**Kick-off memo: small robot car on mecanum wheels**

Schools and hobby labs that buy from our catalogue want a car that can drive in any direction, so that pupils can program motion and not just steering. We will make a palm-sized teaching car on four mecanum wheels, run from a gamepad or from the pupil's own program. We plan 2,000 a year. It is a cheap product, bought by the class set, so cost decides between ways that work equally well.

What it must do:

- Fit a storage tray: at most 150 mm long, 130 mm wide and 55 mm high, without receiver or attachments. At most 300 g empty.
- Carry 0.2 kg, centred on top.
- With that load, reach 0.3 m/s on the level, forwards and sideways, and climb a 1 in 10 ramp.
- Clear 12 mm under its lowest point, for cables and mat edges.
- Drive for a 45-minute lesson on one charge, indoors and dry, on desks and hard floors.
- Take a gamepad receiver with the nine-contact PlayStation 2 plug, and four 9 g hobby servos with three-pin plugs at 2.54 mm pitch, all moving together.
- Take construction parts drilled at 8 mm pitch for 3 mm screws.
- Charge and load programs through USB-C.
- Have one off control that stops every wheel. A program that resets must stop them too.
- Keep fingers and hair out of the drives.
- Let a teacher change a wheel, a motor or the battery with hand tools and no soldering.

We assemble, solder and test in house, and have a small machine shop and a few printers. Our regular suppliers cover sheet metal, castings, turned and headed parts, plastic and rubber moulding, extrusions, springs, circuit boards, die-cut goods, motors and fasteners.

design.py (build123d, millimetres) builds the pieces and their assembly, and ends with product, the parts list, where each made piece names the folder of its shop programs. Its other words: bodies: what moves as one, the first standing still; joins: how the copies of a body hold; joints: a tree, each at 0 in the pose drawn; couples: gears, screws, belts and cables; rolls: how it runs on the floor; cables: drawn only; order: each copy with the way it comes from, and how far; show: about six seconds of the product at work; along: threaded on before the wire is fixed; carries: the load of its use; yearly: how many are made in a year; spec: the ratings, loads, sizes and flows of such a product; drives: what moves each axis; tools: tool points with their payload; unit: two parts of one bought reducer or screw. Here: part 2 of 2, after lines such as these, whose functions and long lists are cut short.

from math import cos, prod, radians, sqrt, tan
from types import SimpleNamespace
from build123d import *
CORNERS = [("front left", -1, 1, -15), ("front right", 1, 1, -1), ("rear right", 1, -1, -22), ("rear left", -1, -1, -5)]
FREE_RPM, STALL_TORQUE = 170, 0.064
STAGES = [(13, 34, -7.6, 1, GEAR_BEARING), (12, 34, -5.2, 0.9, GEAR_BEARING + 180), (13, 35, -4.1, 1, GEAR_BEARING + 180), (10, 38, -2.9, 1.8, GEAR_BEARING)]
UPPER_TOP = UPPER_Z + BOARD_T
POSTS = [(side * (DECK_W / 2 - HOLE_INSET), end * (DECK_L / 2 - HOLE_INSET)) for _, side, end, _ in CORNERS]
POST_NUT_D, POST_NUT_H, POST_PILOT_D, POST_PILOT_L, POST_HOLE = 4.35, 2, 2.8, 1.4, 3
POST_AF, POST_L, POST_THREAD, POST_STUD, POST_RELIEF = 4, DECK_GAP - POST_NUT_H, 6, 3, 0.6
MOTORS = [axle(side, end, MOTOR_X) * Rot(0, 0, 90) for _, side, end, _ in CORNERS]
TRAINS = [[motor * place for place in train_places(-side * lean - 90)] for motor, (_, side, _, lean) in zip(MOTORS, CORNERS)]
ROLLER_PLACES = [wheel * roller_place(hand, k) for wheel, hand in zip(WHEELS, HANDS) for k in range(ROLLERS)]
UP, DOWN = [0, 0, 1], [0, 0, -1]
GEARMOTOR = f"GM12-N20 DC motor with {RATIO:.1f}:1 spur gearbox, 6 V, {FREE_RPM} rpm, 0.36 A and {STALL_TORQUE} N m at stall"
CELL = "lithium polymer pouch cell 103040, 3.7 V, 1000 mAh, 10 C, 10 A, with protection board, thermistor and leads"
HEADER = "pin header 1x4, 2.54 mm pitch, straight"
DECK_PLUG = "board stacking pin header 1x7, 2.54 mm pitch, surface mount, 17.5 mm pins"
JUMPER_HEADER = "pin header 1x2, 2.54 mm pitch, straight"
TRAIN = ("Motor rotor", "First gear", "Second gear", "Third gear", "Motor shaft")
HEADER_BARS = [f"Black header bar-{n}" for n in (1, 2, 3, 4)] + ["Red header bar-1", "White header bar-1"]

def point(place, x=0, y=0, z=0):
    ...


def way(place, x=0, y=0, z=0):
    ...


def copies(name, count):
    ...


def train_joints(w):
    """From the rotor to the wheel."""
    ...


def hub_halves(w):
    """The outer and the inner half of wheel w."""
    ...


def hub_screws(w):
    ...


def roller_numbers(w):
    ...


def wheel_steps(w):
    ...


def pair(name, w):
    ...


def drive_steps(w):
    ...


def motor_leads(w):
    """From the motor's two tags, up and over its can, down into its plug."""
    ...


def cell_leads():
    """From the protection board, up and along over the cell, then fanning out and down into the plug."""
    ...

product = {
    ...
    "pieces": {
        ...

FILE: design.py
        "Motor shaft": {"bought": GEARMOTOR, "material": "steel", "finish": "steel", "grams": 0.9},
        "Motor rotor": {"bought": GEARMOTOR, "material": "steel laminations, copper wire", "finish": "copper", "grams": 2.2},
        "Motor magnet": {"bought": GEARMOTOR, "material": "ferrite", "finish": "dark grey plastic", "grams": 0.6},
        "Motor can": {"bought": GEARMOTOR, "material": "steel", "finish": "zinc steel", "grams": 2.2},
        "Motor cap": {"bought": GEARMOTOR, "material": "nylon", "finish": "black plastic", "grams": 0.3},
        "Post": {"bought": "male-female hexagon standoff M2 x 18 + 3, 4 across flats, brass, black nickel", "material": "brass", "finish": "blackened steel", "grams": 2,
                 "threads": [{"male": False, "d": 2, "pitch": 0.4, "from": [0, 0, 0], "to": [0, 0, POST_THREAD]},
                             {"male": True, "d": 2, "pitch": 0.4, "from": [0, 0, POST_L + POST_RELIEF], "to": [0, 0, POST_L + POST_STUD]}]},
        "Post nut": {"bought": "surface-mount solder nut M2 x 2, 4.35 across, with pilot, tinned", "material": "tinned steel", "finish": "tin", "grams": 0.2,
                     "threads": [{"male": False, "d": 2, "pitch": 0.4, "from": [0, 0, -POST_NUT_H], "to": [0, 0, POST_PILOT_L]}]},
        # The deck, motor, set and wheel screws come with a dry locking patch, which their standard names can't say
        "Deck screw": {"bought": "ISO7045 M2x6", "finish": "blackened steel"},
        "Motor screw": {"bought": "ISO7045 M1.6x3", "finish": "blackened steel"},
        "Set screw": {"bought": "ISO4026 M2x3", "finish": "blackened steel"},
        "Wheel screw": {"bought": "ISO7045 M2.5x6", "finish": "zinc steel"},
        "Bracket screw": {"bought": "TAPPING 2.2x9.5", "finish": "blackened steel"},
        "Hub screw": {"bought": "TAPPING 2.2x9.5", "finish": "blackened steel"},
        "Cell": {"bought": CELL, "material": "foil pouch in a shrink sleeve, lithium polymer", "finish": "black plastic", "grams": 23},
        "Cell board": {"bought": CELL, "material": "circuit board under tape", "finish": "black plastic", "grams": 0.9},
        "Cell socket": {"bought": "JST XH socket B7B-XH-A, 7 poles, 3 A each, black", "material": "nylon, tinned brass", "finish": "black plastic", "grams": 0.6},
        "Cell plug": {"bought": "JST XH plug XHP-7, 7 poles, 3 A each, black", "material": "nylon, tinned bronze", "finish": "black plastic", "grams": 0.7},
        "Motor socket": {"bought": "JST PH socket B2B-PH-K, 2 poles, 2 A, black", "material": "nylon, tinned brass", "finish": "black plastic", "grams": 0.1},
        "Motor plug": {"bought": "JST PH plug PHR-2, 2 poles, 2 A, black", "material": "nylon, tinned bronze", "finish": "black plastic", "grams": 0.1},
        "Receiver socket": {"bought": "PlayStation 2 gamepad socket, 9 contacts, upright", "material": "pbt, tinned brass", "finish": "black plastic", "grams": 6},
        "Deck socket": {"bought": "pin header, female 1x7, 2.54 mm pitch, 8.5 mm high, 3 A each", "material": "pbt, phosphor bronze", "finish": "black plastic", "grams": 0.53},
        "Deck plug bar": {"bought": DECK_PLUG, "material": "pa6, glass-filled", "finish": "black plastic", "grams": 0.14},
        "Deck plug pins": {"bought": DECK_PLUG, "material": "brass, gold flash", "finish": "gold", "grams": 0.47},
        "Black header bar": {"bought": HEADER, "material": "pbt, glass-filled", "finish": "black plastic", "grams": 0.08},
        "Red header bar": {"bought": HEADER, "material": "pbt, glass-filled", "finish": "#d8202c plastic", "grams": 0.08},
        "White header bar": {"bought": HEADER, "material": "pbt, glass-filled", "finish": "white plastic", "grams": 0.08},
        "Header pins": {"bought": HEADER, "material": "brass, gold flash", "finish": "gold", "grams": 0.16},
        "Jumper bar": {"bought": JUMPER_HEADER, "material": "pbt, glass-filled", "finish": "black plastic", "grams": 0.04},
        "Jumper pins": {"bought": JUMPER_HEADER, "material": "brass, gold flash", "finish": "gold", "grams": 0.08},
        "Jumper": {"bought": "jumper link, 2.54 mm pitch, closed top", "material": "pbt, phosphor bronze", "finish": "black plastic", "grams": 0.1},
    },
    "bodies": {
        "chassis": ["Lower deck-1"],
        **{f"{name} wheel": [*[f"{part}-{w + 1}" for part in ("Motor shaft", "Coupling", "Set screw", "Wheel centre", "Wheel screw")],
                             *hub_halves(w), *hub_screws(w), *[f"Roller pin-{n}" for n in roller_numbers(w)]]
           for w, (name, *_) in enumerate(CORNERS)},
        **{train_joints(w)[k]: [f"{TRAIN[k]}-{w + 1}"] for w in range(4) for k in range(len(STAGES))},
        **{f"roller {n}": [f"Roller core-{n}", f"Roller tyre-{n}"] for n in range(1, len(ROLLER_PLACES) + 1)},
    },
    "joins": [
        *[[f"Roller tyre-{n}", f"Roller core-{n}", "overmould"] for w in range(4) for n in roller_numbers(w)],
        *[[f"Roller pin-{n}", hub_halves(w)[0], "press"] for w in range(4) for n in roller_numbers(w)],
        *[[f"Deck plug pins-{n}", f"Deck plug bar-{n}", "press"] for n in (1, 2)],
        *[[f"Header pins-{n + 1}", bar_name, "press"] for n, bar_name in enumerate(HEADER_BARS)],
        *[[part, "Lower deck-1", "solder"] for part in (*copies("Motor socket", 4), *copies("Deck socket", 2), "Cell socket-1", "Receiver socket-1")],
        *[[part, "Upper deck-1", "solder"] for part in (*copies("Header pins", 6), *copies("Deck plug pins", 2), *copies("Post nut", 4), "Jumper pins-1")],
        # Plugs and the jumper are held by their contact springs and pull off by hand
        *[[f"Motor plug-{n}", f"Motor socket-{n}", "press"] for n in (1, 2, 3, 4)],
        *[[f"Deck plug pins-{n}", f"Deck socket-{n}", "press"] for n in (1, 2)],
        ["Cell plug-1", "Cell socket-1", "press"], ["Jumper-1", "Jumper pins-1", "press"],
        # The foam tape is self-adhesive; the cell comes with its board welded to its tabs and taped down
        ["Tape-1", "Lower deck-1", "glue"], ["Cell-1", "Tape-1", "glue"], ["Cell board-1", "Cell-1", "glue"],
    ],
    "joints": [
        *[{"name": f"{name} wheel", "type": "hinge", "on": "chassis", "moves": f"{name} wheel", "at": point(MOTORS[w]), "axis": [-1, 0, 0]}
          for w, (name, *_) in enumerate(CORNERS)],
        *[{"name": name, "type": "hinge", "on": "chassis", "moves": name, "at": point(place), "axis": [-1, 0, 0]} for w in range(4) for name, place in zip(train_joints(w), TRAINS[w])],
        *[{"name": f"roller {n}", "type": "hinge", "on": f"{name} wheel", "moves": f"roller {n}", "at": point(ROLLER_PLACES[n - 1]), "axis": way(ROLLER_PLACES[n - 1], z=1)}
          for w, (name, *_) in enumerate(CORNERS) for n in roller_numbers(w)],
    ],
    "couples": [{"follows": train_joints(w)[k], "drive": train_joints(w)[k + 1], "ratio": -wheel / pinion, "between": [f"{part}-{w + 1}" for part in TRAIN[k:k + 2]], "unit": True}
                for w in range(4) for k, (pinion, wheel, *_) in reversed(list(enumerate(STAGES)))],
    # Stall torque and free speed at 6 V; a quarter of the stall torque may be held. The tyres slip at about 0.02 N m.
    "drives": [{"joint": f"{name} wheel", "by": [f"Motor can-{w + 1}", f"Motor rotor-{w + 1}"], "rated": STALL_TORQUE / 4, "peak": STALL_TORQUE, "speed": 6 * FREE_RPM} for w, (name, *_) in enumerate(CORNERS)],
    "rolls": {"along": [0, 1, 0], "wheels": [[f"{name} wheel", *[f"Roller tyre-{n}" for n in roller_numbers(w)]] for w, (name, *_) in enumerate(CORNERS)]},
    "tools": [{"on": "Upper deck-1", "at": [0, 0, UPPER_TOP], "payload_kg": 0.2}],
    "carries": [{"on": ["Upper deck-1"], "newtons": 2}],
    # Rails
    #   Charge: 5 V from the wing's USB-C socket, 0.6 A through a TP4056 that watches the cell's thermistor.
    #   Cell: 3.7 V, 10 A, by three red and three black leads to the seven-pole plug (9 A), then a resettable fuse that holds 6 A and an AON6411 as the main switch (4 milliohms).
    #   Switched cell: for the step-up converter and the PCA9685 PWM chip; 1 A when driving, and 7.8 A with every load at its limit (22 W at 90%, the cell sagging to 3.1 V).
    #   Main: 6 V, 4 A from a TPS61088 (10 A switch), which also takes back what braking motors return. Its loads add up to 3.65 A at most:
    #     Drives: 0.4 A running, 1.55 A when all four start, stall or reverse, for both bridges.
    #     Servos: 1.5 A, enough for four 9 g servos moving or two starting, through a TPS2553 that limits to this and cuts a short, the right deck strip and the jumper.
    #     Logic: 5 V, 0.6 A from an LT1129 on the upper deck or from its USB-C socket, for the controller, lamps, buzzer and receiver.
    #   Receiver: 3.3 V, 0.04 A from an MIC5205 on the logic's 5 V, through the right deck strip; dividers and a BSS138 shift the receiver's lines.
    # Motors: each takes 0.1 A running and 0.36 A at stall from one 1 A channel of a DRV8847 (U4 front, U5 rear), which limits it to 0.385 A, by a red and a black
    #   lead to its two-pole plug (J3 front left, J4 front right, J5 rear right, J6 rear left). The controller sets the PWM chip by I2C
    #   through the left deck strip, and reads the motors' summed current there, so that its program can stop a jammed wheel.
    #   There is no brake, encoder or fan; a bridge brakes by shorting its motor.
    # Stop: the Off button on the right wing opens the main switch, which cuts all four drives until On is pressed. The bridges also sleep unless the
    #   controller holds their enable line high, so a reset, an upload, its watchdog or a loss of its supply stops the wheels.
    "cables": [*[lead for w in range(4) for lead in motor_leads(w)], *cell_leads()],
    "order": [
        {"put": ["Lower deck-1"]},
        {"put": [*copies("Motor socket", 4), *copies("Deck socket", 2), "Cell socket-1", "Receiver socket-1"], "from": UP, "travel": 10},
        *[{"group": f"{name} drive", "steps": drive_steps(w)} for w, (name, *_) in enumerate(CORNERS)],
        *[step for w, (name, *_) in enumerate(CORNERS) for step in ({"put": [f"@{name} drive"], "from": UP, "travel": 25}, {"put": pair("Bracket screw", w), "from": DOWN, "travel": 12})],
        {"put": ["Tape-1"], "from": UP, "travel": 25},
        {"put": ["Cell-1", "Cell board-1"], "from": UP, "travel": 25},
        {"put": [*copies("Motor plug", 4), "Cell plug-1"], "from": UP, "travel": 6},
        # The tyre is moulded round its core, not pushed on
        *[{"group": f"roller {n + 1}", "steps": [{"put": [f"Roller core-{n + 1}"]}, {"put": [f"Roller tyre-{n + 1}"], "from": way(place, z=1), "travel": 25}]}
          for n, place in enumerate(ROLLER_PLACES)],
        *[{"group": f"{name} wheel", "steps": wheel_steps(w)} for w, (name, *_) in enumerate(CORNERS)],
        *[{"put": [f"@{name} wheel"], "from": [side, 0, 0], "travel": 20} for name, side, *_ in CORNERS],
        *[{"put": [f"Wheel screw-{w + 1}"], "from": [side, 0, 0], "travel": 15} for w, (_, side, *_) in enumerate(CORNERS)],
        {"group": "controller", "steps": [
            {"put": ["Upper deck-1"]},
            {"put": copies("Post nut", 4), "from": DOWN, "travel": 10},
            *[{"put": [f"Deck plug bar-{n}", f"Deck plug pins-{n}"], "from": DOWN, "travel": 10} for n in (1, 2)],
            *[{"put": [bar_name, f"Header pins-{n + 1}"], "from": UP, "travel": 15} for n, bar_name in enumerate(HEADER_BARS)],
            {"put": ["Jumper bar-1", "Jumper pins-1"], "from": UP, "travel": 15},
            {"put": ["Jumper-1"], "from": UP, "travel": 10},
            {"put": copies("Post", 4), "from": DOWN, "travel": 10}]},
        {"put": ["@controller"], "from": UP, "travel": 25},
        {"put": copies("Deck screw", len(POSTS)), "from": DOWN, "travel": 10},
    ],
    "show": [{"light": True, "seconds": 0.5}, {"move": {"roll": 160}, "seconds": 1.8}, {"move": {"roll": -80}, "seconds": 2.4}, {"move": {"roll": 0}, "seconds": 1.3}],
    "spec": {"size": [116, 136, 48], "grams": 272, "volts": 3.7, "loads": [{"joint": f"{name} wheel", "newton_metres": STALL_TORQUE} for name, *_ in CORNERS]},
}
